Subject: Straight KF16 pipe for vacuum rigs

Hello,

We supply small vacuum rigs to university and industrial laboratories. Our customers need a rigid straight pipe with a KF flange at each end (a full nipple) to bridge two ports in a pumping line. We expect to sell 1,000 a year. It is a mid-priced product: buyers compare prices, but a leaking pipe costs them days.

Port spacing fixes the length at 320 mm between sealing faces, within 0.5 mm. Both ends must follow ISO 2861 KF16: 30.0 mm outside, 3.0 mm at the rim, a 15 degree clamping cone, and a recess 17.2 mm across (+0.2/0) and 2.5 mm deep. The centering ring has a 17.0 mm lip and an 18 mm web, and carries an 18 x 5 mm O-ring. The clamp passes a pipe of up to 20 mm. Sealing faces need Ra 0.8 micrometres or finer. We sell rings and clamps separately.

The lines run down to 1e-6 mbar and are baked at 120 C. Leakage must stay below 1e-8 mbar l/s of helium, with no pockets that release gas slowly. Molecular conductance for air should be at least 1.3 l/s. Some lines are purged with nitrogen at up to 6 bar gauge, with overpressure rings fitted.

People lean on these pipes. With both ends clamped, it must take 350 N at the middle without permanent bending. Some ports are light, so please keep it under 280 g. Users wipe it with isopropanol and swab it through between experiments.

Our manufacturer is a general metalworking firm with machining, sheet and tube work, welding, brazing and finishing, and has outside suppliers for castings, forgings, mouldings and sintered parts.

Regards,
Purchasing, laboratory vacuum

The designer's answer:

**What the line asks of a plain pipe**

The standard fixes the outside of both ends, and the ports fix the length. What remains open is the pipe between them, how the ends are made, and how they are joined without a leak or a gas pocket.

Two loads matter. For pressure I design to 6.9 bar, above the 6 bar purge. For leaning I take 400 N at the middle instead of 350 N. Clamped ends lie somewhere between hinged and fixed, so I use the worse case for each place. Hinged ends give the tube 400 x 320 / 4 = 32,000 N mm at the middle. Fixed ends give the end joints 400 x 320 / 8 = 16,000 N mm. For annealed stainless steel 304, with a yield of 205 MPa, I allow 0.6 of yield, or 123 MPa.

**One bar or three pieces**

A pipe turned from one bar has no joints to leak. But a 30 mm bar 320 mm long weighs about 1.8 kg, most of which would become chips, and its bore would be 20 diameters deep. Two short flanges on a length of stock tube need only light turning, at the price of two welds. I choose three pieces.

All are 304. It is bare, takes the bake and the solvent, gives a hard seal face, and fuses to itself without filler. Aluminium would be lighter, but its seal faces scratch more easily and the common machining alloys tend to crack when welded without filler. Adhesive would put a gas source in a baked line.

**A tube between 18 and 20 mm**

The clamp allows 20 mm. Conductance and mass push the wall down; the leaning load pushes it up.

- An 18 x 1 mm tube has a section modulus of 215 mm3. Even at the brief's 350 N it reaches 28,000 / 215 = 130 MPa, which is too much.
- A 19.05 mm tube with a 2.1 mm wall has a 14.85 mm bore. That gives 12 x 1.485^3 / 32 = 1.2 l/s, and the pipe would weigh about 300 g. It fails both targets.
- A 19.05 mm tube with a 1.6 mm wall has a 15.85 mm bore and a modulus of 353 mm3. It carries 32,000 / 353 = 91 MPa and passes 12 x 1.585^3 / 32 = 1.5 l/s.

The last is stock 3/4 inch tube, and I take it.

**Welding on the vacuum side**

A fillet weld outside is easy to reach, but it leaves the gap between socket and tube open to the vacuum, where it releases gas for hours. It also gets in the clamp's way: a 1 mm leg on a 19.05 mm tube makes 21.05 mm, over the 20 mm limit.

So the weld goes inside the bore. The tube end butts against a thin lip in the flange, and the two are fused in one unbroken ring. The socket gap stays open to the air, so it traps no gas, and helium can reach the root of the weld during the leak test.

The bead is 2 mm wide and 1 mm deep. It is centred on the seam, so it spreads 1 mm into the lip. I make the lip 1.2 mm thick, which keeps the bead 0.2 mm short of the recess floor. The seam then lies 2.5 + 1.2 = 3.7 mm behind the seal face, near enough to the mouth for an electrode. A 0.3 mm round blends the recess floor into the bead.

**A flange with no hub**

A hub round the tube would have only (20 - 19.05) / 2 = 0.475 mm of wall before it fouled the clamp. I leave it out and let the 15 degree cone run down to the tube. From 3.0 mm at the rim it reaches 4.4 mm thickness at 19.55 mm diameter. After the 0.1 mm edge break of the socket, a flat land about 0.2 mm wide remains instead of a knife edge.

That leaves a socket only 0.7 mm deep. It centres the flange but cannot hold it square, so the shoulder and the welding fixture do that.

Stock tube varies too much in diameter to centre well. Each tube end is therefore turned to a pilot of 18.85 mm in an 18.9 mm socket. With both held to +/-0.015 mm, the flange is off centre by 0.04 mm at most. The pilot is 0.8 mm long and ends 0.1 mm outside the socket, so the shoulder always seats first.

The recess is cut at 17.3 mm, the middle of its tolerance, to leave room for tool wear and weld shrinkage. Its mouth is broken by only 0.1 mm. The flat face then starts at 17.5 mm and still overlaps the ring's 18 mm web, which is the stop for the clamp.

**Making 1,000 pipes and 2,000 flanges**

These numbers do not pay for forging or moulding dies, and the sealing surfaces would need turning anyway. The flanges are turned from 32 mm bar. Cone, rim, socket and passage are cut in one chucking, then the blank is parted off. A step collet holds it by the cylindrical rim for the recess and the face. The seal face comes last, with circular tool marks to Ra 0.4 micrometres, and is not chucked again.

The tube is sawn over length, then faced to 312.6 mm, turned and deburred at both ends, and satin-polished outside. The ends must be flat, because a weld without filler bridges no real gap. Bar and tube are the only things bought for the pipe itself.

**Putting it together**

1. Degrease the three pieces and inspect the seal faces.
2. Push the first flange on, cone toward the tube, until the shoulder meets the tube end.
3. Press it square in the rotating fixture with a copper ring, relieved where the O-ring will sit. Tack, then weld from inside under argon with pulsed TIG.
4. Do the same at the other end.
5. Check length and flatness, and try a 17.2 mm plug gauge in each recess.
6. Passivate, wash, dry, test with helium and cap.

**Check against the brief**

- Length 320 +/-0.5 mm: nominally 312.6 + 2 x 3.7 = 320.0 mm; to be tested after welding.
- KF16 ends: rim, cone and recess depth are cut to the standard's sizes. Recess diameter is to be tested; I estimate 0.05 mm of weld shrinkage from 17.3 mm.
- Pipe under 20 mm: met, at 19.05 mm; the flange's land is 19.55 mm.
- Seal face Ra 0.8 micrometres: specified at 0.4; to be tested.
- Conductance 1.3 l/s: met at the nominal bore, at about 1.4 l/s, with the bore's 1.5 l/s in series with about 23 l/s for its entrance. It is not assured across the tube's tolerance: a wall 10% over and a diameter 0.13 mm under leave a 15.4 mm bore and just under 1.3 l/s, so the tube order must ask for a bore of at least 15.6 mm.
- Mass under 280 g: met, at 243 g.
- 6 bar purge: met. At 6.9 bar the hoop stress at the pilot is 0.69 x 18.85 / (2 x 1.5) = 4.3 MPa. If gas pushed on the whole 30 mm face, the end load would be 488 N, or 9 MPa on the weld's 53 mm2.
- 350 N at the middle: met by the tube, with 91 MPa at 400 N; the end joints are to be tested. At 400 N the weld has 16,000 / 211 = 76 MPa, but only if it is fused 1 mm deep, which a sectioned first piece must confirm, and the thin lip beside it carries the same load. The lip's shear and bending must be worked out before release.
- Bake at 120 C: met by the steel. The pipe grows about 0.5 mm from 20 C, which the line must allow for, and the O-rings must suit the heat.
- 1e-6 mbar and helium leakage: to be tested.
- No gas pockets, and swabbing through: met. The bore is straight and the weld closes the socket gap from the vacuum.
- Price: not costed; the cost at 1,000 a year has to be set against competing pipes.

**What I accept, and what I can't yet**

The weld is the weak place when only one end is clamped. About 82 N on the free end brings it to 123 MPa, so anything hung there needs its own support. The outer 0.4 mm of the butt stays unfused, which is a notch under repeated bending. That one I can't accept yet: its fatigue life under leaning has still to be calculated, and if it is too short the weld must go deeper, which also makes it wider and needs a thicker lip. The short socket makes squareness depend on the fixture.

design.py (build123d, millimetres) builds the pieces and their assembly, and ends with product, the parts list, where each made piece names the folder of its shop programs. Its other words: bodies: what moves as one, the first standing still; joins: how the copies of a body hold; order: each copy with the way it comes from, and how far; stands: false if it is held, hung or bolted down; mounted: what a wall, door or bench holds; part_of: the larger machine; yearly: how many are made in a year; spec: the ratings, loads, sizes and flows of such a product.

FILE: design.py
from math import radians, tan

from build123d import *


LENGTH = 320  # seal face to seal face
MATERIAL = "stainless steel 304"

# ISO 2861 KF16 flange: the recess takes the centering ring, the face its O-ring, the cone the clamp
FLANGE_D = 30
RIM_T = 3
CONE_ANGLE = 15
RECESS_D = 17.3  # the middle of 17.2 +0.2/0, which leaves room for tool wear and the weld's shrinkage
RECESS_DEPTH = 2.5
FLANGE_T = 4.4  # no hub: the cone ends in a narrow land round the tube
RIM_ROUND = 0.8
RIM_BREAK = 0.2
BORE_BREAK = 0.1  # small, so that the face keeps its stop on the ring's 18 mm web
CORNER_R = 0.1  # in the recess and the socket

# Weld joint: the tube's turned pilot centres in a socket and butts on a lip of the same bore
SOCKET_D = 18.9  # under the tube's lower limit, so that every pilot cleans up
SOCKET_PLAY = 0.05  # socket and pilot each hold +-0.015
PILOT_L = 0.8  # ends just outside the socket
PILOT_RUNOUT = 0.2
WELD_W = 2  # the bead in the bore, centred on the seam and half as deep as wide
WELD_MARGIN = 0.2  # unmelted lip between the bead and the floor of the recess
LIP_ROUND = 0.3

# ASTM A269 tube, 3/4 inch
TUBE_D = 19.05
TUBE_WALL = 1.6  # the stock wall next to 0.065 inch
TUBE_DEBURR = 0.1  # also clears the corner of the socket

LIP_T = WELD_W / 2 + WELD_MARGIN
SHOULDER_Z = RECESS_DEPTH + LIP_T
PILOT_D = SOCKET_D - SOCKET_PLAY
LAND_D = FLANGE_D - 2 * (FLANGE_T - RIM_T) / tan(radians(CONE_ANGLE))
TUBE_BORE = TUBE_D - 2 * TUBE_WALL
TUBE_L = LENGTH - 2 * SHOULDER_Z
AXIS_Z = FLANGE_D / 2
FACE_Y = LENGTH / 2


def make_flange():
    """Bored KF16 weld flange, with its seal face (Ra 0.4, circular lay) on z = 0."""
    with BuildPart() as flange:
        # Disc with the clamp's cone on its back
        with BuildSketch(Plane.XZ) as section:
            Polygon((0, 0), (FLANGE_D / 2, 0), (FLANGE_D / 2, RIM_T), (LAND_D / 2, FLANGE_T), (0, FLANGE_T), align=None)
            rim_corners = section.vertices().group_by(Axis.X)[-1]
            fillet(rim_corners.sort_by(Axis.Y)[-1], RIM_ROUND)
        revolve(axis=Axis.Z)
        # Gas passage through the lip
        Hole(TUBE_BORE / 2)
        # Recess for the centering ring
        with BuildSketch():
            Circle(RECESS_D / 2)
        extrude(amount=RECESS_DEPTH, mode=Mode.SUBTRACT)
        # Socket for the tube
        with BuildSketch(Plane.XY.offset(SHOULDER_Z)):
            Circle(SOCKET_D / 2)
        extrude(amount=FLANGE_T - SHOULDER_Z, mode=Mode.SUBTRACT)
        # Inside corners of recess and socket
        _, floor, shoulder, _ = flange.faces().filter_by(Plane.XY).sort_by(Axis.Z)
        fillet(floor.outer_wire().edges() + shoulder.outer_wire().edges(), CORNER_R)
        # Round that blends the floor of the recess into the bead
        fillet(flange.faces().filter_by(Plane.XY).sort_by(Axis.Z)[1].inner_wires()[0].edges(), LIP_ROUND)
        # Broken edges: the mouths of recess and socket, then the rim
        seal_face, *_, land = flange.faces().filter_by(Plane.XY).sort_by(Axis.Z)
        chamfer([face.inner_wires()[0].edge() for face in (seal_face, land)], BORE_BREAK)
        chamfer(flange.faces().sort_by(Axis.Z)[0].outer_wire().edges(), RIM_BREAK)
    return flange.part


def make_tube():
    """Straight tube with faced and turned ends, along z from 0."""
    with BuildPart() as tube:
        with BuildSketch():
            Circle(TUBE_D / 2)
            Circle(TUBE_BORE / 2, mode=Mode.SUBTRACT)
        extrude(amount=TUBE_L)
        # Pilot at each end
        with BuildSketch(Plane.XZ):
            Polygon((PILOT_D / 2, 0), (TUBE_D / 2, 0), (TUBE_D / 2, PILOT_L + PILOT_RUNOUT), (PILOT_D / 2, PILOT_L), align=None)
        skim = revolve(axis=Axis.Z, mode=Mode.SUBTRACT)
        mirror(skim, about=Plane.XY.offset(TUBE_L / 2), mode=Mode.SUBTRACT)
        chamfer(tube.faces().filter_by(Plane.XY).edges(), TUBE_DEBURR)
    return tube.part


if __name__ == "__main__":
    flange, tube = make_flange(), make_tube()
    assembly = Compound(children=[
        Location((0, -TUBE_L / 2, AXIS_Z), (-90, 0, 0)) * tube,  # Tube-1
        Location((0, -FACE_Y, AXIS_Z), (-90, 0, 0)) * flange,  # Flange-1
        Location((0, FACE_Y, AXIS_Z), (90, 0, 0)) * flange,  # Flange-2
    ])

RATED_BAR = 6.9  # with overpressure rings on both joints
HAND_FORCE = 400  # leaning on the middle, with both ends clamped
WELDMENT = ["Tube-1", "Flange-1", "Flange-2"]

product = {
    "name": "KF16 full nipple, 320 mm",
    "yearly": 1000,
    "pieces": {
        "Tube": {"folder": "tube", "material": MATERIAL, "finish": "satin stainless steel"},
        "Flange": {"folder": "flange", "material": MATERIAL, "finish": "stainless steel"},
    },
    "bodies": {"nipple": WELDMENT},
    # One unbroken pulsed TIG weld inside each end, 2 wide and 1 deep, without filler, tested with helium. The rotating
    # fixture presses the shoulders onto the tube with copper rings that are relieved at the O-ring's track.
    # The socket stays open to the air and traps no gas; each recess takes a 17.2 plug gauge after welding
    "joins": [["Flange-1", "Tube-1", "weld"], ["Flange-2", "Tube-1", "weld"]],
    "order": [
        {"put": ["Tube-1"]},
        {"put": ["Flange-1"], "from": [0, -1, 0], "travel": 20},
        {"put": ["Flange-2"], "from": [0, 1, 0], "travel": 20},
    ],
    # In use it hangs in the line by a KF clamp at each end; clamps and centering rings are sold separately
    "part_of": "vacuum line",
    "stands": False,
    "mounted": ["Flange-1", "Flange-2"],
    "spec": {
        "size": [FLANGE_D, LENGTH, FLANGE_D],
        "grams": 243,
        "mates": [
            ["Flange-1", "KF16 flange", [0, -FACE_Y, AXIS_Z], [0, -1, 0]],
            ["Flange-2", "KF16 flange", [0, FACE_Y, AXIS_Z], [0, 1, 0]],
        ],
        "vacuum": WELDMENT,
        "wetted": WELDMENT,
        "meets": ["air", "N2"],
        "mbar": 1.3e-9,
        "bake_c": 150,
        "bar": RATED_BAR,
        "loads": [{"in": "Tube-1", "bar": RATED_BAR},
                  {"on": "Tube-1", "newtons": HAND_FORCE, "way": [0, 0, -1], "at": [0, 0, AXIS_Z + TUBE_D / 2]}],
        "flows": [{"of": "air", "bar": RATED_BAR, "bore": 15.7,
                   "in": [0, RECESS_DEPTH - FACE_Y, AXIS_Z], "out": [0, FACE_Y - RECESS_DEPTH, AXIS_Z]}],
    },
}
